**Product**
An open carrier (cassette) for 13 film frames, each holding a 300 mm wafer on dicing tape.

**Who needs it**
Chip packaging plants moving frames between mounter, dicing saw and die bonder, by overhead hoist or by hand.

**Volume, cost and maker**
- 1,200 a year; factory cost at most 600 dollars.
- We are a general precision shop with machining, sheet work, welding and assembly. Regular suppliers cast, mould, extrude, forge, coat and sell standard hardware.

**What it must fit**
- Steel frames: 380 mm over flats, 400 outside, bore 350, 1.5 thick; about 0.44 kg loaded.
- Tools expect the lowest frame 32.5 mm above the carrier's underside, then every 10 mm, with 381 to 382.5 mm between side guides.
- Load port: three pins, 115 mm to each side and 80 ahead of centre, and 120 behind. They take 90 degree grooves with the apex 14.5 mm above a flat plate that reaches under the whole carrier.
- Hoist: standard 142 mm square top flange, at most 8 thick, neck within 53 of its centre lines, centre cone 44 to 35 across. Keep 15 mm clear below the flange over the whole top. Its standard place is over the frames' centre, underside at 210; hoists can be taught another.

**Targets**
- Plan size within 435 x 430 mm; empty mass at most 7.5 kg.
- Either way of lifting bears three times the loaded weight without lasting set.
- Whatever the operator holds takes a 130 N outward pull.
- Once lifted, frames are held without any operator action or power. A tilted frame slides at most 6 mm and stays inside. Setting down on bench or port frees all frames.
- Nothing touches wafers or tape, and debris from the handling parts must not fall on the top wafer.
- Empty carriers stack once the hoist parts are off.

**Environment**
Clean-room air; washing in deionised water and mild detergent at up to 60 °C; isopropanol wipes. No grease.

# The design

Heights count from the bottom of the side rails, and y runs rearward from the port coupling's centre. Sizes are in mm.

**What the brief asks of the structure**

Thirteen loaded frames weigh 13 × 0.44 = 5.7 kg. With about 6.3 kg of cassette, the lifted weight is 118 N. Three times that is 354 N, so I take 360 N on the flange, or 180 N on each handle. If the cassette tips mouth down, the frames push on whatever holds them with 56 N.

**1. Two ribbed sides, tied across**

The frames need support only at their two flats, so two side plates carry them and the front and back stay open. Two bases and a bridge tie the plates together.

The alternative is one thick top plate that also buries the handles. At 384 × 387 × 12 it weighs 4.8 kg in aluminium. With two side plates of about 1.5 kg, that already passes 7.5 kg. Pocketing it would save mass but turn paid-for metal into chips. A narrow bridge over a 2 mm cover does both jobs for less.

The structure is 6063-T6. Steel at the same sizes would weigh nearly three times as much.

**2. Slots that touch only steel**

- The slot floors are 381.4 apart, which leaves 1.4 of total side play.
- The rib tips are 365 apart, so each flat rests on 7.5 of rib, or 6.8 when the frame lies fully to the other side. The tips stay outside the 350 bore.
- Twelve ribs, 2 thick, and a bottom ledge make 13 levels. Bevelled rib ends lead frames in.
- Two rear stops meet the round rim and centre each frame 1.9 behind the coupling's centre.

At 1,200 sets a year, the cost aim favours a ribbed extrusion for the sides. A solid blank of 14.4 × 182 × 387 weighs 2.7 kg, and nearly half would be cut away. The slots are finish-milled from one zero, because the tools rely on their heights.

**3. A latch worked by setting down**

A hand-turned bar fails because the hoist has no hand. A plain bar sliding upward would have to clear the whole stack, over 120 of travel. A comb with one tooth per slot needs only 5.5.

The 10 pitch is shared out as follows:

- The tooth is 4.5 high. Open on a bench, it stands 0.1 under the next rib's top.
- On the port the rails float 0.3 above the plate, so the comb stands 0.3 lower. That leaves 5.1 for the frame to pass, and ramps lead frames down to that height.
- Shut, each tooth reaches from 0.1 below the frame's rest to 0.7 below the gate. A 1.5 frame passes neither way.

A foot pin under the left plate is flush with the rail when the latch is open. On lifting, the comb's weight and a spring push it down. The spring gives 2.7 N open and 1.3 N shut. The stainless comb weighs about 2.5 N, so opening takes about 5 N. Frames push across the comb's travel, so they cannot open it. Another 0.5 of upward travel keeps the cassette's weight off the comb.

**4. Handles that get out of the hoist's way**

Handles outside the plates would need about 45 each side for rod and fingers. That makes 484 wide, against 435. Fixed handles on top would stand in the hoist's clear space. So two bent 7 mm stainless rods fold into the bridge, their tops at 180.3.

They swing 115 degrees, past upright, onto stop pins and stay up. For a 150 N pull, each leg presses its stop pin with 150 × 51 / 4.34 / 2 = 880 N. As a central load over the 8 gap, that bends the 3 mm pin to 880 × 8 / 4 / 2.65 = 660 MPa. The pins are therefore hardened stainless dowels.

**5. Bridge, posts and flange**

The bridge is a tray, 106 wide and 12 high, with a 3 floor and 5 walls. Two posts each bring 180 N, 35 from the middle. The moment is 180 × 151.4 = 27,250 N·mm. At the middle opening the section has about 2,880 mm⁴ with its top edge 8.6 from the neutral axis, giving 81 MPa. 6063-T6 yields at 160 MPa or more, so it bears that without set.

Posts 19.9 high give the hoist its finger room and suit stock 35 mm screws. They put the flange's underside at 201.7, not 210. Bridge, handles and flange stand 21 ahead of the coupling's centre. The load then hangs rear-heavy, so its own weight tilts the frames towards the stops, not the mouth. The price is that the hoist must be taught both offsets.

**6. Port grooves and cover**

The front base holds two grooves and the rear base one, with the apex at 14.2 so that the rails clear the port plate by 0.3. Both bases bear up against the side ledges, which set the groove height. A 13 square locating bar hangs under the rear base.

The cover lies in grooves in the side plates. Its front right corner is cut away, but the opening stays more than 176 from the seated frame's centre, beyond the wafer and the frame's bore. Washers leave a 0.8 drain gap under the bridge.

**How each piece is made**

- **Sides:** extruded profile, milled, hard anodised. The profile needs at least 4.9 of rib thickness where the left plate's gates remain.
- **Bases, bridge, posts, flange, keeper:** milled from aluminium stock and anodised. Inside corners are round for the cutter.
- **Rear stops and locating bar:** stock sections, sawn, tapped and anodised.
- **Cover:** laser-cut 6061-T6 sheet, deburred and anodised.
- **Handles:** bent 304 rod. Saddles are milled and both eyes drilled in one jig, so they line up.
- **Comb:** milled 303 bar. **Foot pin:** turned 303. **Spring:** coiled stainless wire.
- **Bought:** dowels, grooved stacking pins, washers and stainless screws in stock lengths.

**Order of assembly**

1. Lay the comb in the left plate and screw on the keeper. Fit spring and foot pin from below.
2. Add the left rear stop and stacking pin.
3. Press dowels into both bases and screw the locating bar to the rear one. Join the bases to the left plate.
4. Press dowels into the bridge, lay in the handles and press in their pins. Screw the cover beneath on its washers, then join the bridge to the left plate.
5. Close with the right plate, already carrying its stop and stacking pin.
6. Add posts and flange. Thread lock goes on every screw and on the foot pin.

**Check against the brief**

- **Frame levels and guides:** met; first at 32.5, pitch 10, guides 381.4 apart as drawn. The cross members still need a length tolerance that, with the side plates' own, stays within the 0.4 to spare above 381.
- **Plan size:** met, 393.8 × 387.
- **Empty mass:** met by estimate at 6.3 kg, perhaps 6.5; to be weighed.
- **Port coupling:** groove positions and apex height met. Loaded sag, estimated at 0.05 to 0.07 against 0.3 of room, is to be tested.
- **Hoist flange:** outline, thickness and cone met, and the neck stays within 43 of the centre lines. Clearance below is 15.7 at the stacking pins and 19.7 at the rails. Standard place missed: 8.3 low and 22.9 ahead of the seated frames' centre.
- **Three times loaded weight:** the bridge calculates at 81 MPa; both complete lifting paths are to be tested.
- **130 N outward pull:** sized for 150 N; to be tested.
- **Holding and release:** holding is missed if a frame is left too far out, as the trade-offs tell; all else is to be tested. Slide is 2.2 nominally and an estimated 4.5 with all play, still inside the front edge.
- **Wafer contact and debris:** debris met, as the cover spans every wafer. Contact is met if the tape ends within 181 of the frame's centre, short of the ribs; the buyer has yet to confirm the tape's size.
- **Stacking:** met; 5 mm pins stand 4 proud and enter 5.5 sockets 5 deep.
- **Washing, no grease:** anodised aluminium and austenitic stainless bear the wash and isopropanol wipes, and the drains suit it. Drying, rust on the hardened dowels and, for clean-room air, particles from the dry latch are to be tested.
- **Cost:** not costed, so the 600 dollars aren't shown; material, machining, finishing, bought parts and assembly must be added up before release. The side extrusion, sawn stops, laser-cut cover and stock hardware serve it.

Open points and known trade-offs:

- Frames must be pushed to within about 1.5 of the stops. One left further out can hold the whole comb up and leave every slot unlocked. Frames could then slide out and fall on someone, so before release the latch must be changed to hold every frame on lifting, even when one is left out. The model doesn't have this change yet: it still has the single comb that one frame can hold up.
- Set down back to front on a port, the cassette rides high on its rear beam. This stays open: the buyer must be asked whether the port then refuses to start.
- The cover is only a dust sheet; an estimated 100 N on its free corner would bend it for good.

design.py (build123d, millimetres) builds the pieces and their assembly, and ends with product, the parts list, where each made piece names the folder of its shop programs. Its other words: bodies: what moves as one, the first standing still; joins: how the copies of a body hold; joints: a tree, each at 0 in the pose drawn; holds_by: the pair that keeps a setting, or hand, or load; lifted: off the floor for this move; stops: copies that meet at the end of a range; springs: their two ends; order: each copy with the way it comes from, and how far; show: about six seconds of the product at work; carries: the load of its use; yearly: how many are made in a year; spec: the ratings, loads, sizes and flows of such a product; tolerances: datums, sizes and fits that matter, by piece.

FILE: design.py
"""Cassette for 13 film frames of 300 mm wafers: hoist flange, folding handles, and a latch that shuts on lifting."""
from math import asin, atan2, degrees, radians, sqrt, tan

from build123d import *


WIDTH, DEPTH, HEIGHT = 393.8, 387, 209.7
SLOTS, PITCH, FIRST = 13, 10, 32.5
FRONT, BACK = -DEPTH / 2, DEPTH / 2
LEVELS = [FIRST + i * PITCH for i in range(SLOTS)]  # the frames' undersides
SIDES = (-1, 1)
EDGE, BREAK, PLAY = 0.6, 0.4, 0.2
M3, M4 = 3, 4
CLEAR = {M3: 3.4, M4: 4.5}
CSK_HEAD = {M3: 6.72, M4: 8.96}  # ISO 10642
CBORE_D, CBORE_H = 8, 4.4

# Side plates; thicknesses count from the outer face
SIDE_H, WALL, RAIL_T, RIB_TIP = 182, 6.2, 10.5, 14.4  # film frame 300: slot floors 381.4 apart for flats of 380
LEDGE_Z, REBATE, REBATE_H = 18.5, 2.7, 15
RIB_T, NOSE_L, NOSE_DROP = 2, 2, 0.4
BEVEL, BEVEL_L = 3, 5.2
GROOVE_Z, RAIL_Z, GROOVE_X = 166.7, 169.2, 4.4
CUTAWAY_Y, CORNER_R = -154, 3
SPARE_D, SPARE_HOLES = 3, [(s * 80, 174.5) for s in SIDES]  # open holes
NICHE_Y, NICHE_W, NICHE_H = -111, 14, 20  # across the edge of the left top rail
PIN_X = (REBATE + RAIL_T) / 2  # stacking pins and foot pin
STACK_D, STACK_Y = 5, -4  # with flange and posts off, they enter the sockets of the cassette above
STACK_L, STACK_SEAT, SOCKET_D, SOCKET_H = 12, 8, 5.5, 5
SPAN = WIDTH / 2 - RAIL_T  # half the length of a cross member
DOWEL_L, DOWEL_SEAT, DOWEL_HOLE, DOWEL_SLOT = 12, 8, 3.05, 6  # dowels locate the cross members

# Rear stops
STOP_W, STOP_T, STOP_L, STOP_R = 15, 10, 145, 1
STOP_Y, STOP_Z = 101.7, 21  # a frame, 400 outside, seats 1.9 behind the coupling's centre
STOP_SCREWS = (50, 138)
RIB_END = STOP_Y - (STOP_T + PLAY) / 2

# Latch, drawn open: the bench holds the foot pin flush with the rail
LATCH_Y, CHANNEL_W = -100, 38  # the teeth run on to 2.2 short of the seated frames' rims
STROKE, SPARE_TRAVEL = 5.5, 0.5
RAIL_LIFT = 0.3  # of the rails over a port's plate; the comb stands so much lower there
TOOTH_H, TOOTH_UNDER, TOOTH_R = 4.5, 0.1, 1.2
LEAD_W, LEAD_ANGLE = 0.9, 30  # chamfer round each tip: it slips past a rim that it touches
LEAD_H = LEAD_W * tan(radians(LEAD_ANGLE))
FOOT_H, FOOT_R, FOOT_CORE_D, TOP_TOOTH_W, COMB_TOP = 7, 4, 2.5, 12, 166.2
SPINE_T, SPINE_UNDER, BOW = 2.5, 0.1, 0.2  # the spine lies under the slot floors, with room behind it
CROWN, CROWN_L, FLOOR_DIP = 0.3, 6, 0.5  # spine and slot floors fall toward their joints, so no frame catches
COMB_X, COMB_Z = WALL - SPINE_UNDER - SPINE_T, FIRST - TOOTH_UNDER - FOOT_H
COMB_W, COMB_T, COMB_L = CHANNEL_W - 2 * PLAY, RIB_TIP - COMB_X, COMB_TOP - COMB_Z
CHANNEL_X, CHANNEL_Z = COMB_X - BOW, COMB_Z - STROKE
TEETH = [FOOT_H + (i + 1) * PITCH - TOOTH_H / 2 for i in range(SLOTS)]
TOP_TOOTH_Y = (COMB_W - TOP_TOOTH_W) / 2
# Gates: each slot's roof ramps down to the open tooth, and leaves 0.7 over the shut one
GATE_H = PITCH - TOOTH_UNDER - TOOTH_H - RAIL_LIFT
GATE_TIP, GATE_Y, RAMP_Y = 12.8, 27, 43
KEEPER_T, KEEPER_TOP, KEEPER_END, KEEPER_SCREWS = 8, 14, 2, [(s * 25, 9.5) for s in SIDES]  # over the top rib
ARCH_W, ARCH_H, ARCH_R = 15, PITCH - TOOTH_UNDER + SPARE_TRAVEL, 2.5  # the keeper's room for the top tooth
BORE_D, BORE_H, GUIDE_D = 5.4, 18, 4
HEAD_L, THREAD_L, RELIEF_D, RELIEF_L = 10.5, 4.8, 2.3, 1  # screwed in with 0.3 Nm
DRIVER_W, DRIVER_H = 1, 1
SPRING_D, SPRING_WIRE, SPRING_FREE, SPRING_L = 5, 0.4, 18, BORE_H - HEAD_L

# Bases
BASE_Z, BASE_T, FOOT_T = 0.5, 3.5, 10
DECK_Z, FOOT_X = LEDGE_Z - BASE_T, SPAN - FOOT_T
FRONT_BASE, REAR_BASE = (-97, -42), (58, 135)
BLOCK_X = (78, 131)
REAR_BLOCK_X, BAY_R = 20, 6.5
FRONT_BEAM, REAR_BEAM = -52, (76, 90)  # under the decks; on the rear one a reversed cassette rides high
# Bays under the decks: left, right, the y of the beam, and the way they open
FRONT_BAYS = [(a, b, FRONT_BEAM, -1) for a, b in [(-FOOT_X, -BLOCK_X[1]), (-BLOCK_X[0], BLOCK_X[0]), (BLOCK_X[1], FOOT_X)]]
REAR_BAYS = [(-FOOT_X, FOOT_X, REAR_BEAM[0], -1), (-FOOT_X, -REAR_BLOCK_X, REAR_BEAM[1], 1), (REAR_BLOCK_X, FOOT_X, REAR_BEAM[1], 1)]
VEE_Z, FRONT_PINS, REAR_PIN = 14.5 - RAIL_LIFT, [(s * 115, -80) for s in SIDES], (0, 120)  # FOUP base coupling, 90 degree grooves
VEE_END = 0.78  # of a pin's distance from the centre
FRONT_SCREWS, REAR_SCREWS, BASE_SCREW_Z = (-86, -47), (83, 124), 8
FRONT_DOWEL, REAR_DOWEL = sum(FRONT_SCREWS) / 2, 113  # the rear one stands behind the seat of the rear stop
BAR_L, BAR_T, BAR_SCREWS = 351, 13, (-166, 0, 166)
BAR_Y = REAR_BASE[0] + BAR_T / 2

# Bridge; heights count from its underside
COVER_TOP = 169
WASHER_D, WASHER_HOLE, WASHER_T = 9, 3.2, 0.8  # ISO 7093 M3: wash water runs out between bridge and cover
BRIDGE_Y, BRIDGE_Z, BRIDGE_W, BRIDGE_H = -21, COVER_TOP + WASHER_T, 106, 12
TRAY_W, FLOOR, TRAY_R, LANE_FLOOR = 96, 3, 4.5, 2.2
POST_X, POST_SCREW_Y, SEAT_W = 35, 30, 18
LUG_X, LUG_Y = 159, (20, 40)
WINDOW_D, WINDOWS = 44, (-67, 0, 67)
PAD_X, PAD_Y, PAD_W, PAD_L, PAD_H, PAD_R = 101, 28, 12, 14, 2.5, 2
PIVOT_X, PIVOT_Z, STOP_PIN_OUT, STOP_PIN_UP = 164, 7, 6, 2
PIN_D, PIN_SUNK = 3, 1
PIN_L, PRESS_D = 20, 2.97  # hinge pins and dowels are pressed into reamed holes
BRIDGE_SCREW_Y, BRIDGE_DOWEL_Y, BRIDGE_SCREW_Z = 33, 24, 6
PADS = [(a * PAD_X, b * PAD_Y) for a in SIDES for b in SIDES]
FLANGE_SCREWS = [(a * POST_X, b * POST_SCREW_Y) for a in SIDES for b in SIDES]
PIVOTS = [(s * PIVOT_X, PIVOT_Z) for s in SIDES]
STOP_PINS = [(s * (PIVOT_X + STOP_PIN_OUT), PIVOT_Z + STOP_PIN_UP) for s in SIDES]
CORE_D, END_TAP, STOP_TAP, RUN_OUT = 3.3, 11.5, 8, 1.5  # blind M4 threads

# Handles
ROD_D, HANDLE_W, HANDLE_L, HANDLE_R, TIP_CHAMFER = 7, 88, 51, 10, 2
DROOP = degrees(asin((PIVOT_Z - FLOOR - ROD_D / 2) / HANDLE_L))  # the grip lies on the tray's floor
SADDLE_H = 0.4  # each leg meets its stop pin with a saddle of the pin's radius
SADDLE_Z = (ROD_D + PIN_D) / 2 - SADDLE_H
SADDLE_X = sqrt(STOP_PIN_OUT ** 2 + STOP_PIN_UP ** 2 - SADDLE_Z ** 2)
SWING = DROOP + degrees(atan2(STOP_PIN_UP, -STOP_PIN_OUT) - atan2(SADDLE_Z, SADDLE_X))  # past centre: it stays up

FLANGE_W, FLANGE_T, FLANGE_CORNER = 142, 8, 13
RECESS_W, RECESS_H, RECESS_R, BOSS_D = 110, 3, 6.5, 53
CONE_D, CONE_BORE = 44.2, 35
VEE_NOTCH, U_NOTCH_AT, U_NOTCH_W, U_NOTCH_L, U_NOTCH_R = 6, 47, 10, 11, 4
VEE_NOTCHES = [(-30, 0, 50), (-30, 0), (0, 50), (0,)]  # anticlockwise along the front, right, rear and left edges
SCREW_SINK = 0.7
FLANGE_Z = HEIGHT - FLANGE_T
POST_W, POST_L, POST_R, POST_H = 16, 76, 1.5, FLANGE_Z - BRIDGE_Z - BRIDGE_H

# Cover
COVER_W, COVER_T = 384, 2
CUT_X, CUT_Y, CUT_R, CUT_CORNER = 137, -103, 10, 20

# Outlines run anticlockwise; a third number is the corner's radius
COVER_OUTLINE = [(-COVER_W / 2, FRONT, 1), (CUT_X - CUT_CORNER, FRONT, 1), (CUT_X, FRONT + CUT_CORNER, 1),
                 (CUT_X, CUT_Y, CUT_R), (COVER_W / 2, CUT_Y, 1), (COVER_W / 2, BACK, 1), (-COVER_W / 2, BACK, 1)]
GATE = [(-RAMP_Y, PITCH - RIB_T), (-GATE_Y, GATE_H), (GATE_Y, GATE_H), (RAMP_Y, PITCH - RIB_T)]
COMB_FOOT = [(COMB_W / 2, 0, FOOT_R), (COMB_W / 2, FOOT_H, TOOTH_R), (-COMB_W / 2, FOOT_H, TOOTH_R), (-COMB_W / 2, 0, FOOT_R)]
KEEPER_OUTLINE = [(-RAMP_Y, KEEPER_TOP), (-RAMP_Y, KEEPER_TOP - KEEPER_END), (-GATE_Y, GATE_H),
                  (TOP_TOOTH_Y - ARCH_W / 2, GATE_H), (TOP_TOOTH_Y - ARCH_W / 2, ARCH_H, ARCH_R),
                  (TOP_TOOTH_Y + ARCH_W / 2, ARCH_H, ARCH_R), (TOP_TOOTH_Y + ARCH_W / 2, GATE_H),
                  (GATE_Y, GATE_H), (RAMP_Y, KEEPER_TOP - KEEPER_END), (RAMP_Y, KEEPER_TOP)]
SIDE_SECTION = [(0, SIDE_H, 1), (0, REBATE_H, 0.5), (REBATE, REBATE_H, 0.5), (REBATE, 0), (RAIL_T, 0), (RAIL_T, LEDGE_Z),
                (RIB_TIP, LEDGE_Z), (RIB_TIP, FIRST), (WALL, FIRST), (WALL, GROOVE_Z), (GROOVE_X, GROOVE_Z),
                (GROOVE_X, RAIL_Z), (RAIL_T, RAIL_Z), (RAIL_T, SIDE_H)]


def flange_outline():
    half, corners = FLANGE_W / 2, []
    for side, vees in enumerate(VEE_NOTCHES):
        notches = [[(u - VEE_NOTCH, 0, 0), (u, VEE_NOTCH, CORNER_R), (u + VEE_NOTCH, 0, 0)] for u in vees]
        for u in (-U_NOTCH_AT, U_NOTCH_AT) if side % 2 else ():
            a, b = u - U_NOTCH_W / 2, u + U_NOTCH_W / 2
            notches.append([(a, 0, 0), (a, U_NOTCH_L, U_NOTCH_R), (b, U_NOTCH_L, U_NOTCH_R), (b, 0, 0)])
        for u, inset, r in [(FLANGE_CORNER - half, 0, 0), *sum(sorted(notches), []), (half - FLANGE_CORNER, 0, 0)]:
            at = Vector(u, inset - half).rotate(Axis.Z, 90 * side)
            corners.append((at.X, at.Y, r))
    return corners


# Holes through the side plates, as (y, z), a slot also with its angle
BASE_HOLES = [(y, BASE_SCREW_Z) for y in FRONT_SCREWS + REAR_SCREWS]
BRIDGE_HOLES = [(BRIDGE_Y + s * BRIDGE_SCREW_Y, BRIDGE_Z + BRIDGE_SCREW_Z) for s in SIDES]
STOP_HOLES = [(STOP_Y, z) for z in STOP_SCREWS]
KEEPER_HOLES = [(LATCH_Y + y, LEVELS[-1] + z) for y, z in KEEPER_SCREWS]
BASE_DOWELS = [(y, BASE_SCREW_Z) for y in (FRONT_DOWEL, REAR_DOWEL)]
BRIDGE_DOWELS = [(BRIDGE_Y + s * BRIDGE_DOWEL_Y, BRIDGE_Z + BRIDGE_SCREW_Z) for s in SIDES]
DOWEL_SLOTS = [(BRIDGE_DOWELS[0], 0), *[(at, 90) for at in BASE_DOWELS]]  # the ledge sets the bases' height

STANDING = (Align.CENTER, Align.CENTER, Align.MIN)
HANGING = (Align.CENTER, Align.CENTER, Align.MAX)


def outline(corners):
    """A polygon with rounded corners."""
    with BuildSketch() as shape:
        Polygon(*[c[:2] for c in corners], align=None)
        for x, y, *r in corners:
            if any(r):
                fillet(shape.vertices().sort_by_distance((x, y, 0))[0], r[0])
    return shape.sketch


def facing(side, x, y, z):
    """A place whose z axis points to the left (-1) or the right (1)."""
    return Location((x, y, z), (0, 90 * side, 0))


def make_side():
    """What both side plates share, drawn for the left one."""
    with BuildPart() as plate:
        with BuildSketch(Plane.XZ):
            add(outline(SIDE_SECTION))
        extrude(amount=BACK, both=True)
        mouth = plate.faces().sort_by(Axis.Y)[0]
        chamfer(mouth.edges().filter_by(Axis.X).sort_by_distance((RAIL_T, FRONT, FIRST))[0], NOSE_DROP, NOSE_L, reference=mouth)
        # Ribs, tapered and bevelled at the mouth
        with BuildPart(mode=Mode.PRIVATE) as rib:
            with Locations((WALL, FRONT, 0)):
                Box(RIB_TIP - WALL, RIB_END - FRONT, RIB_T, align=(Align.MIN, Align.MIN, Align.MAX))
            nose = rib.faces().sort_by(Axis.Y)[0]
            chamfer(nose.edges().filter_by(Axis.X), NOSE_DROP, NOSE_L, reference=nose)
            with BuildSketch():
                Polygon((RIB_TIP - BEVEL, FRONT), (RIB_TIP, FRONT), (RIB_TIP, FRONT + BEVEL_L), align=None)
            extrude(amount=-RIB_T, mode=Mode.SUBTRACT)
        with Locations(*[(0, 0, z) for z in LEVELS[1:]]):
            add(rib.part)
        # Seat of the rear stop
        with Locations((WALL, RIB_END, 0)):
            Box(RIB_TIP, STOP_T + PLAY, SIDE_H, align=Align.MIN, mode=Mode.SUBTRACT)
        with Locations(*[facing(-1, REBATE, *at) for at in BASE_HOLES], *[facing(-1, 0, *at) for at in BRIDGE_HOLES]):
            CounterBoreHole(CLEAR[M4] / 2, CBORE_D / 2, CBORE_H)
        with Locations(*[facing(-1, 0, *at) for at in STOP_HOLES]):
            CounterSinkHole(CLEAR[M4] / 2, CSK_HEAD[M4] / 2, counter_sink_angle=90)
        with Locations(*[facing(-1, 0, *at) for at in SPARE_HOLES]):
            Hole(SPARE_D / 2)
        with Locations(facing(-1, 0, *BRIDGE_DOWELS[1])):
            Hole(DOWEL_HOLE / 2)
        with BuildSketch(Plane.YZ), Locations(*[Location(at, angle) for at, angle in DOWEL_SLOTS]):
            SlotOverall(DOWEL_SLOT, DOWEL_HOLE)
        extrude(amount=RAIL_T, mode=Mode.SUBTRACT)
        with Locations((PIN_X, STACK_Y, SIDE_H)):
            Hole(STACK_D / 2, STACK_SEAT)
        with Locations((PIN_X, STACK_Y, 0)):
            Cylinder(SOCKET_D / 2, SOCKET_H, align=STANDING, mode=Mode.SUBTRACT)
    return plate.part


def make_left_side():
    with BuildPart() as plate:
        add(make_side())
        with BuildSketch(Plane.YZ.offset(WALL)), Locations((NICHE_Y, RAIL_Z)):
            RectangleRounded(NICHE_W, NICHE_H, CORNER_R)
        extrude(amount=RAIL_T, mode=Mode.SUBTRACT)
        # Gates under the ribs, and the dip of each slot floor
        with BuildSketch(Plane.YZ.offset(WALL)), Locations(*[(LATCH_Y, z) for z in LEVELS[:-1]]):
            Polygon(*GATE, align=None)
        extrude(amount=GATE_TIP - WALL)
        with BuildSketch(*[Plane.XY.offset(z) for z in LEVELS]), Locations((WALL, LATCH_Y)):
            Polygon((0, -GATE_Y), (0, GATE_Y), (-FLOOR_DIP, CHANNEL_W / 2), (-FLOOR_DIP, -CHANNEL_W / 2), align=None)
        extrude(amount=GATE_H, mode=Mode.SUBTRACT)
        # Channel of the latch comb, and bore of its foot pin and spring
        with BuildSketch(Plane.YZ.offset(CHANNEL_X)), Locations((LATCH_Y, CHANNEL_Z)):
            RectangleRounded(CHANNEL_W, RAIL_Z - CHANNEL_Z, CORNER_R, align=(Align.CENTER, Align.MIN))
        extrude(amount=RIB_TIP, mode=Mode.SUBTRACT)
        with Locations((PIN_X, LATCH_Y, 0)):
            Cylinder(BORE_D / 2, BORE_H, align=STANDING, mode=Mode.SUBTRACT)
            Cylinder(GUIDE_D / 2, CHANNEL_Z, align=STANDING, mode=Mode.SUBTRACT)
        with Locations(*[facing(-1, 0, *at) for at in KEEPER_HOLES]):
            CounterSinkHole(CLEAR[M3] / 2, CSK_HEAD[M3] / 2, counter_sink_angle=90)
    return plate.part


def make_right_side():
    with BuildPart() as plate:
        add(make_side().mirror(Plane.YZ))
        with BuildSketch(Plane.YZ):
            add(outline([(FRONT, 0), (CUTAWAY_Y, 0), (CUTAWAY_Y, REBATE_H, CORNER_R), (FRONT, REBATE_H)]))
        extrude(amount=-RAIL_T, mode=Mode.SUBTRACT)
    return plate.part


def make_rear_stop():
    with BuildPart() as stop:
        with BuildSketch():
            RectangleRounded(STOP_W, STOP_T, STOP_R, align=(Align.MIN, Align.CENTER))
        extrude(amount=STOP_L)
        with Locations(*[facing(-1, 0, 0, z - STOP_Z) for z in STOP_SCREWS]):
            Hole(M4 / 2, STOP_TAP)
            Hole(CORE_D / 2, STOP_TAP + RUN_OUT)
    return stop.part


def make_base(base, bays, pins, screws, dowel_y):
    """A deck and its beam on two feet, with a grooved block over each port pin; the origin is the coupling's centre."""
    front, back = base
    with BuildPart() as deck:
        with Locations((0, (front + back) / 2, BASE_Z)):
            Box(2 * SPAN, back - front, LEDGE_Z - BASE_Z, align=STANDING)
        chamfer(deck.edges().filter_by(Axis.X).group_by(Axis.Z)[-1], EDGE)
        with BuildSketch():
            for left, right, beam, way in bays:
                with Locations(((left + right) / 2, beam + way * (back - front) / 2)):
                    RectangleRounded(right - left, back - front, BAY_R)
        extrude(amount=DECK_Z, mode=Mode.SUBTRACT)
        for x, y in pins:
            end = (VEE_END * x, VEE_END * y, 0)
            with BuildSketch(Plane(end, x_dir=(-y, x, 0), z_dir=(x, y, 0))):
                Polygon((-VEE_Z, 0), (VEE_Z, 0), (0, VEE_Z), align=None)
            extrude(amount=2 * (back - front), mode=Mode.SUBTRACT)
            with Locations(Plane(end, x_dir=(x, y, 0))):
                Cone(VEE_Z, 0, VEE_Z, align=STANDING, mode=Mode.SUBTRACT)
        with Locations(*[facing(s, s * SPAN, y, BASE_SCREW_Z) for s in SIDES for y in screws]):
            Hole(M4 / 2, END_TAP)
            Hole(CORE_D / 2, END_TAP + RUN_OUT)
        with Locations(*[facing(s, s * SPAN, dowel_y, BASE_SCREW_Z) for s in SIDES]):
            Hole(PRESS_D / 2, FOOT_T)
    return deck.part


def make_front_base():
    return make_base(FRONT_BASE, FRONT_BAYS, FRONT_PINS, FRONT_SCREWS, FRONT_DOWEL)


def make_rear_base():
    with BuildPart() as deck:
        add(make_base(REAR_BASE, REAR_BAYS, [REAR_PIN], REAR_SCREWS, REAR_DOWEL))
        with Locations(*[(x, BAR_Y, LEDGE_Z) for x in BAR_SCREWS]):
            CounterSinkHole(CLEAR[M3] / 2, CSK_HEAD[M3] / 2, counter_sink_angle=90)
    return deck.part


def make_locating_bar():
    with BuildPart() as bar:
        Box(BAR_L, BAR_T, BAR_T, align=HANGING)
        fillet(bar.edges().filter_by(Axis.X), EDGE)
        with Locations(*[(x, 0) for x in BAR_SCREWS]):
            Hole(M3 / 2)
    return bar.part


def make_bridge():
    with BuildPart() as bridge:
        Box(2 * SPAN, BRIDGE_W, BRIDGE_H, align=STANDING)
        # The tray leaves two walls, two seats for the posts and four hinge lugs
        with BuildSketch(Plane.XY.offset(FLOOR)):
            Rectangle(2 * SPAN, TRAY_W)
            with GridLocations(2 * POST_X, 0, 2, 1):
                Rectangle(SEAT_W, TRAY_W, mode=Mode.SUBTRACT)
            fillet(vertices().filter_by_position(Axis.X, -LUG_X, LUG_X), TRAY_R)
            with GridLocations(SPAN + LUG_X, sum(LUG_Y), 2, 2):
                Rectangle(SPAN - LUG_X, LUG_Y[1] - LUG_Y[0], mode=Mode.SUBTRACT)
        extrude(amount=BRIDGE_H, mode=Mode.SUBTRACT)
        chamfer(bridge.edges().group_by(Axis.Z)[-1].filter_by_position(Axis.X, 1 - SPAN, SPAN - 1), EDGE)
        # A shallow lane between the lugs leads water to the openings
        with BuildSketch(Plane.XY.offset(LANE_FLOOR)):
            Rectangle(2 * SPAN, 2 * LUG_Y[0])
            with GridLocations(2 * POST_X, 0, 2, 1):
                Rectangle(SEAT_W, TRAY_W, mode=Mode.SUBTRACT)
            fillet(vertices().filter_by_position(Axis.X, -LUG_X, LUG_X), TRAY_R)
        extrude(amount=FLOOR - LANE_FLOOR, mode=Mode.SUBTRACT)
        with BuildSketch(Plane.XY.offset(FLOOR)):
            with Locations(*PADS):
                RectangleRounded(PAD_W, PAD_L, PAD_R)
        extrude(amount=PAD_H)
        with Locations(*[(x, 0) for x in WINDOWS]):
            Hole(WINDOW_D / 2)
        with Locations(*PADS):
            Hole(M3 / 2)
        with Locations(*FLANGE_SCREWS):
            Hole(M4 / 2)
        with Locations(Plane.XZ), Locations(*PIVOTS, *STOP_PINS):
            Hole(PRESS_D / 2)
        with Locations(*[facing(a, a * SPAN, b * BRIDGE_SCREW_Y, BRIDGE_SCREW_Z) for a in SIDES for b in SIDES]):
            Hole(M4 / 2, END_TAP)
            Hole(CORE_D / 2, END_TAP + RUN_OUT)
        with Locations(*[facing(a, a * SPAN, b * BRIDGE_DOWEL_Y, BRIDGE_SCREW_Z) for a in SIDES for b in SIDES]):
            Hole(PRESS_D / 2, DOWEL_SEAT)
    return bridge.part


def make_handle():
    """Bent rod; its chamfered tips pass the stop pins and the floor."""
    tip, y = -ROD_D / 2, HANDLE_W / 2
    with BuildPart() as handle:
        with BuildLine():
            FilletPolyline((tip, -y), (HANDLE_L, -y), (HANDLE_L, y), (tip, y), radius=HANDLE_R)
        with BuildSketch(Plane.YZ.offset(tip)), Locations((-y, 0)):
            Circle(ROD_D / 2)
        sweep()
        chamfer(handle.faces().filter_by(Axis.X).edges(), TIP_CHAMFER)
        with Locations(Plane.XZ):
            Hole((PIN_D + PLAY) / 2)
            with Locations((SADDLE_X, SADDLE_Z)):
                Hole(PIN_D / 2)
    return handle.part


def make_post():
    with BuildPart() as post:
        with BuildSketch():
            RectangleRounded(POST_W, POST_L, POST_R)
        extrude(amount=POST_H)
        with GridLocations(0, 2 * POST_SCREW_Y, 1, 2):
            Hole(CLEAR[M4] / 2)
    return post.part


def make_hoist_flange():
    with BuildPart() as flange:
        with BuildSketch():
            add(outline(flange_outline()))
        extrude(amount=FLANGE_T)
        with BuildSketch(Plane.XY.offset(FLANGE_T)):
            RectangleRounded(RECESS_W, RECESS_W, RECESS_R)
            Circle(BOSS_D / 2, mode=Mode.SUBTRACT)
        extrude(amount=-RECESS_H, mode=Mode.SUBTRACT)
        chamfer(flange.edges().group_by(Axis.Z)[-1], EDGE)
        Cone(CONE_BORE / 2, CONE_D / 2, FLANGE_T, align=STANDING, mode=Mode.SUBTRACT)
        with Locations(*[(x, y, FLANGE_T - RECESS_H) for x, y in FLANGE_SCREWS]):
            CounterSinkHole(CLEAR[M4] / 2, CSK_HEAD[M4] / 2 + SCREW_SINK, counter_sink_angle=90)
    return flange.part


def make_cover():
    with BuildPart() as cover:
        with BuildSketch():
            add(outline(COVER_OUTLINE))
        extrude(amount=COVER_T)
        with Locations((0, BRIDGE_Y)), Locations(*PADS):
            Hole(CLEAR[M3] / 2)
    return cover.part


def make_latch_comb():
    """Its foot takes the foot pin; each tooth drops into the slot below it."""
    with BuildPart() as comb:
        with Locations((0, 0, COMB_L)):
            Box(SPINE_T, COMB_W, COMB_L - FOOT_R, align=(Align.MIN, Align.CENTER, Align.MAX))
        face = comb.faces().sort_by(Axis.X)[-1]
        chamfer(face.edges().filter_by(Axis.Z), CROWN_L, CROWN, reference=face)
        with BuildSketch(Plane.YZ):
            with Locations(*[(0, z) for z in TEETH[:-1]]):
                RectangleRounded(COMB_W, TOOTH_H, TOOTH_R)
            with Locations((TOP_TOOTH_Y, TEETH[-1])):
                RectangleRounded(TOP_TOOTH_W, TOOTH_H, TOOTH_R)
        extrude(amount=COMB_T)
        for tip in comb.faces().group_by(Axis.X)[-1]:
            chamfer(tip.edges(), LEAD_W, LEAD_H, reference=tip)
        with BuildSketch(Plane.YZ):
            add(outline(COMB_FOOT))
        extrude(amount=COMB_T)
        with Locations((PIN_X - COMB_X, 0, 0)):
            Hole(M3 / 2, FOOT_H - RUN_OUT)
            Hole(FOOT_CORE_D / 2, FOOT_H)
    return comb.part


def make_keeper():
    """Holds the comb's spine in its channel, and is the gate of the top slot."""
    with BuildPart() as keeper:
        with BuildSketch(Plane.YZ):
            add(outline(KEEPER_OUTLINE))
        extrude(amount=KEEPER_T)
        with Locations(*[facing(-1, 0, *at) for at in KEEPER_SCREWS]):
            Hole(M3 / 2)
    return keeper.part


def make_foot_pin():
    with BuildPart() as pin:
        Cylinder((BORE_D - PLAY) / 2, HEAD_L, align=STANDING)
        Cylinder((GUIDE_D - PLAY) / 2, COMB_Z, align=STANDING)
        Cylinder(RELIEF_D / 2, COMB_Z + RELIEF_L, align=STANDING)
        with Locations((0, 0, COMB_Z + RELIEF_L)):
            Cylinder(M3 / 2, THREAD_L - RELIEF_L, align=STANDING)
        ends = pin.edges().filter_by(GeomType.CIRCLE).sort_by(Axis.Z)
        chamfer([ends[0], ends[-1]], BREAK)
        Box(BORE_D, DRIVER_W, DRIVER_H, align=STANDING, mode=Mode.SUBTRACT)
    return pin.part


def make_latch_spring():
    with BuildPart() as spring:
        Cylinder(SPRING_D / 2, SPRING_L, align=STANDING)
        Hole(SPRING_D / 2 - SPRING_WIRE)
    return spring.part


def make_screw(d, length, head, key, socket):
    """A socket screw; head is its outline from the shank up to the top."""
    top = head[-1][1]
    with BuildPart() as screw:
        with BuildSketch(Plane.XZ):
            add(outline([(0, -length), (d / 2, -length), *head, (0, top)]))
        revolve()
        with BuildSketch(Plane.XY.offset(top)):
            RegularPolygon(key / 2, 6, major_radius=False)
        extrude(amount=-socket, mode=Mode.SUBTRACT)
    return screw.part


def make_cap_screw(length):  # ISO 4762 M4
    return make_screw(M4, length, [(2, 0), (3.5, 0), (3.5, 4, 0.4)], 3, 2.2)


def make_button_screw():  # ISO 7380 M3 x 8; the dome is a rounded edge
    return make_screw(M3, 8, [(1.5, 0), (2.85, 0), (2.85, 1.65, 1.5)], 2, 1)


def make_countersunk_screw(d, length):  # ISO 10642
    return make_screw(d, length, [(d / 2, (d - CSK_HEAD[d]) / 2), (CSK_HEAD[d] / 2, 0)], (d + 1) / 2, 0.4 * d)


def make_dowel(length):  # ISO 8734
    with BuildPart() as pin:
        Cylinder(PIN_D / 2, length)
        chamfer(pin.edges().filter_by(GeomType.CIRCLE), BREAK)
    return pin.part


def make_washer():
    with BuildPart() as washer:
        Cylinder(WASHER_D / 2, WASHER_T, align=STANDING)
        Hole(WASHER_HOLE / 2)
    return washer.part


def make_stacking_pin():  # ISO 8745; the three ridges that bite into the hole are left off
    with BuildPart() as pin:
        Cylinder(STACK_D / 2, STACK_L, align=STANDING)
        chamfer(pin.edges().filter_by(GeomType.CIRCLE), 0.5)
    return pin.part


if __name__ == "__main__":
    def side_screws(screw, holes, sunk=0, sides=SIDES):
        return [facing(s, s * (WIDTH / 2 - sunk), *at) * screw for s in sides for at in holes]

    def hinge_pins(places):
        y = (BRIDGE_W - PIN_L) / 2 - PIN_SUNK
        return [on_bridge * Location((x, s * y, z), (90, 0, 0)) * hinge_pin for x, z in places for s in SIDES]

    left, on_bridge = Location((-WIDTH / 2, 0, 0)), Location((0, BRIDGE_Y, BRIDGE_Z))
    handle, post, rear_stop = make_handle(), make_post(), make_rear_stop()
    hinge_pin, stacking_pin, cover_screw, washer = make_dowel(PIN_L), make_stacking_pin(), make_button_screw(), make_washer()
    flange_screw, small_screw = make_countersunk_screw(M4, 35), make_countersunk_screw(M3, 12)
    assembly = Compound(children=[
        left * make_left_side(),  # Left side-1
        Location((WIDTH / 2, 0, 0)) * make_right_side(),  # Right side-1
        Location() * make_front_base(),  # Front base-1
        Location() * make_rear_base(),  # Rear base-1
        Location((0, BAR_Y, DECK_Z)) * make_locating_bar(),  # Locating bar-1
        *[Location((0, STOP_Y, STOP_Z), a) * left * Pos(WALL, 0) * rear_stop for a in (0, 180)],  # Rear stop
        on_bridge * make_bridge(),  # Bridge-1
        Location((0, 0, COVER_TOP - COVER_T)) * make_cover(),  # Cover-1
        *[on_bridge * Rot(Z=a) * Location((-PIVOT_X, 0, PIVOT_Z), (0, DROOP, 0)) * handle for a in (0, 180)],  # Handle
        *[on_bridge * Location((s * POST_X, 0, BRIDGE_H)) * post for s in SIDES],  # Post
        Location((0, BRIDGE_Y, FLANGE_Z)) * make_hoist_flange(),  # Hoist flange-1
        left * Location((COMB_X, LATCH_Y, COMB_Z)) * make_latch_comb(),  # Latch comb-1
        left * Location((WALL, LATCH_Y, LEVELS[-1])) * make_keeper(),  # Keeper-1
        left * Location((PIN_X, LATCH_Y, 0)) * make_foot_pin(),  # Foot pin, thread lock-1
        left * Location((PIN_X, LATCH_Y, HEAD_L)) * make_latch_spring(),  # Latch spring-1
        *hinge_pins(PIVOTS),  # Pivot pin
        *hinge_pins(STOP_PINS),  # Stop pin
        *[Location((s * (WIDTH / 2 - PIN_X), STACK_Y, SIDE_H - STACK_SEAT)) * stacking_pin for s in SIDES],  # Stacking pin
        *side_screws(make_dowel(DOWEL_L), BASE_DOWELS + BRIDGE_DOWELS, RAIL_T),  # Dowel
        *side_screws(make_cap_screw(12), BASE_HOLES, REBATE + CBORE_H),  # Base screw, thread lock
        *side_screws(make_cap_screw(16), BRIDGE_HOLES, CBORE_H),  # Bridge screw, thread lock
        *side_screws(make_countersunk_screw(M4, 12), STOP_HOLES),  # Stop screw, thread lock
        *side_screws(small_screw, KEEPER_HOLES, sides=[-1]),  # Keeper screw, thread lock
        *[Location((x, BRIDGE_Y + y, HEIGHT - RECESS_H - SCREW_SINK)) * flange_screw for x, y in FLANGE_SCREWS],  # Flange screw, thread lock
        *[Location((x, BAR_Y, LEDGE_Z)) * small_screw for x in BAR_SCREWS],  # Bar screw, thread lock
        *[on_bridge * Location((x, y, -WASHER_T)) * washer for x, y in PADS],  # Cover washer
        *[on_bridge * Location((x, y, -WASHER_T - COVER_T), (180, 0, 0)) * cover_screw for x, y in PADS],  # Cover screw, thread lock
    ])


def put(piece, numbers, way, travel=40):
    return {"put": [f"{piece}-{n}" for n in numbers], "from": way, "travel": travel}


def made(folder, finish="grey anodised aluminium", material="aluminium 6063-T6"):
    return {"folder": folder, "material": material, "finish": finish}


def stainless(name):
    return {"bought": name, "material": "stainless steel 304", "finish": "stainless steel"}


def dowel(length, grams):
    return stainless(f"hardened dowel pin 3 m6 x {length}, stainless C1, ISO 8734") | {"material": "stainless steel 420", "grams": grams}


LEFT, RIGHT, FORE, AFT, ABOVE, BELOW = [-1, 0, 0], [1, 0, 0], [0, -1, 0], [0, 1, 0], [0, 0, 1], [0, 0, -1]
LATCH_AT = [PIN_X - WIDTH / 2, LATCH_Y]
HANDLES = [(1, "left handle", -1), (2, "right handle", 1)]

product = {
    "name": "Wafer frame cassette, 300 mm, 13 slots",
    "yearly": 1200,
    "pieces": {
        "Left side": made("left_side"),
        "Right side": made("right_side"),
        "Front base": made("front_base"),
        "Rear base": made("rear_base"),
        "Locating bar": made("locating_bar"),
        "Rear stop": made("rear_stop"),
        "Bridge": made("bridge", "anodised aluminium"),
        "Cover": made("cover", material="aluminium 6061-T6"),
        "Handle": made("handle", "polished stainless steel", "stainless steel 304"),
        "Post": made("post", "black anodised aluminium"),
        "Hoist flange": made("hoist_flange", "black anodised aluminium"),
        "Latch comb": made("latch_comb", "stainless steel", "stainless steel 303") | {"threads": [
            {"male": False, "d": 3, "pitch": 0.5, "from": [PIN_X - COMB_X, 0, 0], "to": [PIN_X - COMB_X, 0, FOOT_H - RUN_OUT]}]},
        "Keeper": made("keeper"),
        "Foot pin, thread lock": made("foot_pin", "stainless steel", "stainless steel 303") | {"threads": [
            {"male": True, "d": 3, "pitch": 0.5, "from": [0, 0, COMB_Z + THREAD_L], "to": [0, 0, COMB_Z + RELIEF_L]}]},
        "Latch spring": made("latch_spring", "stainless steel", "stainless steel 304"),
        "Pivot pin": dowel(PIN_L, 1.1),
        "Stop pin": dowel(PIN_L, 1.1),
        "Dowel": dowel(DOWEL_L, 0.7),
        "Cover washer": stainless("large washer ISO7093 M3, 9 x 0.8, stainless") | {"grams": 0.35},
        "Stacking pin": stainless("grooved pin ISO 8745 5 x 12, stainless") | {"material": "stainless steel 303", "grams": 1.8},
        "Base screw, thread lock": stainless("ISO4762 M4x12"),
        "Bridge screw, thread lock": stainless("ISO4762 M4x16"),
        "Stop screw, thread lock": stainless("ISO10642 M4x12"),
        "Keeper screw, thread lock": stainless("ISO10642 M3x12"),
        "Flange screw, thread lock": stainless("ISO10642 M4x35"),
        "Bar screw, thread lock": stainless("ISO10642 M3x12"),
        "Cover screw, thread lock": stainless("ISO7380 M3x8"),
    },
    "bodies": {"frame": ["Left side-1"], "latch": ["Latch comb-1", "Foot pin, thread lock-1"],
               **{name: [f"Handle-{n}"] for n, name, _ in HANDLES}},
    "joins": [["Stacking pin-1", "Left side-1", "press"], ["Stacking pin-2", "Right side-1", "press"],
              *[[f"{pin}-{n}", "Bridge-1", "press"] for pin in ("Pivot pin", "Stop pin") for n in (1, 2, 3, 4)],
              *[[f"Dowel-{n}", f"{piece}-1", "press"] for n, piece in enumerate(2 * ["Front base", "Rear base", "Bridge", "Bridge"], 1)]],
    "joints": [
        {"name": "latch", "type": "slide", "on": "frame", "moves": "latch", "at": [*LATCH_AT, BORE_H], "axis": ABOVE,
         "range": [-STROKE, SPARE_TRAVEL], "lifted": True},  # the spring shuts it; a bench holds it at 0, a port's plate 0.3 lower
        *[{"name": name, "type": "hinge", "on": "frame", "moves": name, "at": [s * PIVOT_X, BRIDGE_Y, BRIDGE_Z + PIVOT_Z],
           "axis": [0, s, 0], "range": [0, SWING], "holds_by": "hand"} for _, name, s in HANDLES],
    ],
    "stops": [
        {"joint": "latch", "at": -STROKE, "between": ["Latch comb-1", "Left side-1"]},
        {"joint": "latch", "at": SPARE_TRAVEL, "between": ["Latch comb-1", "Keeper-1"]},
        *[{"joint": name, "at": 0, "between": [f"Handle-{n}", "Bridge-1"]} for n, name, _ in HANDLES],
        # both legs meet their stop pins; one of each pair is named
        *[{"joint": name, "at": SWING, "between": [f"Handle-{n}", f"Stop pin-{2 * n}"]} for n, name, _ in HANDLES],
    ],
    "springs": [{"copy": "Latch spring-1", "from": ["latch", [*LATCH_AT, HEAD_L]], "to": ["frame", [*LATCH_AT, BORE_H]]}],
    "order": [
        {"put": ["Left side-1"]},
        put("Latch comb", [1], RIGHT), put("Keeper", [1], RIGHT), put("Keeper screw, thread lock", [1, 2], LEFT),
        put("Latch spring", [1], BELOW), put("Foot pin, thread lock", [1], BELOW),
        put("Rear stop", [1], RIGHT), put("Stop screw, thread lock", [1, 2], LEFT), put("Stacking pin", [1], ABOVE),
        {"group": "rear", "steps": [{"put": ["Rear base-1"]}, put("Dowel", [2], LEFT), put("Dowel", [6], RIGHT),
                                    put("Locating bar", [1], BELOW), put("Bar screw, thread lock", [1, 2, 3], ABOVE)]},
        {"put": ["@rear"], "from": RIGHT, "travel": 40},
        {"group": "front", "steps": [{"put": ["Front base-1"]}, put("Dowel", [1], LEFT), put("Dowel", [5], RIGHT)]},
        {"put": ["@front"], "from": RIGHT, "travel": 40}, put("Base screw, thread lock", [1, 2, 3, 4], LEFT),
        {"group": "top", "steps": [
            {"put": ["Bridge-1"]}, put("Dowel", [3, 4], LEFT), put("Dowel", [7, 8], RIGHT), put("Handle", [1, 2], ABOVE),
            put("Pivot pin", [1, 3], FORE), put("Pivot pin", [2, 4], AFT), put("Stop pin", [1, 3], FORE), put("Stop pin", [2, 4], AFT),
            put("Cover washer", [1, 2, 3, 4], BELOW), put("Cover", [1], BELOW), put("Cover screw, thread lock", [1, 2, 3, 4], BELOW)]},
        {"put": ["@top"], "from": RIGHT, "travel": 40}, put("Bridge screw, thread lock", [1, 2], LEFT),
        {"group": "right", "steps": [{"put": ["Right side-1"]}, put("Rear stop", [2], LEFT), put("Stop screw, thread lock", [3, 4], RIGHT),
                                     put("Stacking pin", [2], ABOVE)]},
        {"put": ["@right"], "from": RIGHT, "travel": 40},
        put("Base screw, thread lock", [5, 6, 7, 8], RIGHT), put("Bridge screw, thread lock", [3, 4], RIGHT),
        put("Post", [1, 2], ABOVE), put("Hoist flange", [1], ABOVE), put("Flange screw, thread lock", [1, 2, 3, 4], ABOVE),
    ],
    "show": [
        {"move": {"left handle": 90, "right handle": 90}, "seconds": 1.5},
        {"move": {"latch": -STROKE}, "seconds": 1.5},
        {"move": {"latch": 0}, "seconds": 1.5},
        {"move": {"left handle": 0, "right handle": 0}, "seconds": 1.5},
    ],
    "carries": [{"on": ["Left side-1", "Right side-1"], "newtons": 56}],  # 13 frames with wafers
    "tolerances": {name: {"general": "ISO 2768-mK", "datums": [[s * PIN_X, 0, 0], [s * RAIL_T, 0, BASE_SCREW_Z]],
                          "features": [{"at": [s * RAIL_T, 0, z], "place": 0.05} for z in LEVELS[::6]]}
                   for name, s in (("Left side", 1), ("Right side", -1))},
    "spec": {
        "size": [WIDTH, DEPTH, HEIGHT], "wafer": 300, "meets": ["DI water", "IPA"],
        "grams": 6300,
        "range_c": [18, 60], "celsius": [18, 60], "use": "indoor, wet",  # clean room, and washing
        "mates": [["Left side-1", "frame slots 300", [0, 0, LEVELS[6]], ABOVE],  # the frames' axis
                  ["Front base-1", "FOUP base", [0, 0, -RAIL_LIFT], BELOW],  # the coupling alone, over both bases
                  ["Hoist flange-1", "top flange 142", [0, BRIDGE_Y, HEIGHT], ABOVE]],
        "loads": [{"on": "Hoist flange-1", "newtons": 360, "way": ABOVE},  # three times the loaded weight
                  *[{"on": f"Handle-{n}", "newtons": 180, "way": ABOVE} for n in (1, 2)],
                  *[{"joint": name, "newtons": 150} for _, name, _ in HANDLES]],  # pulled apart against their stops
    },
}
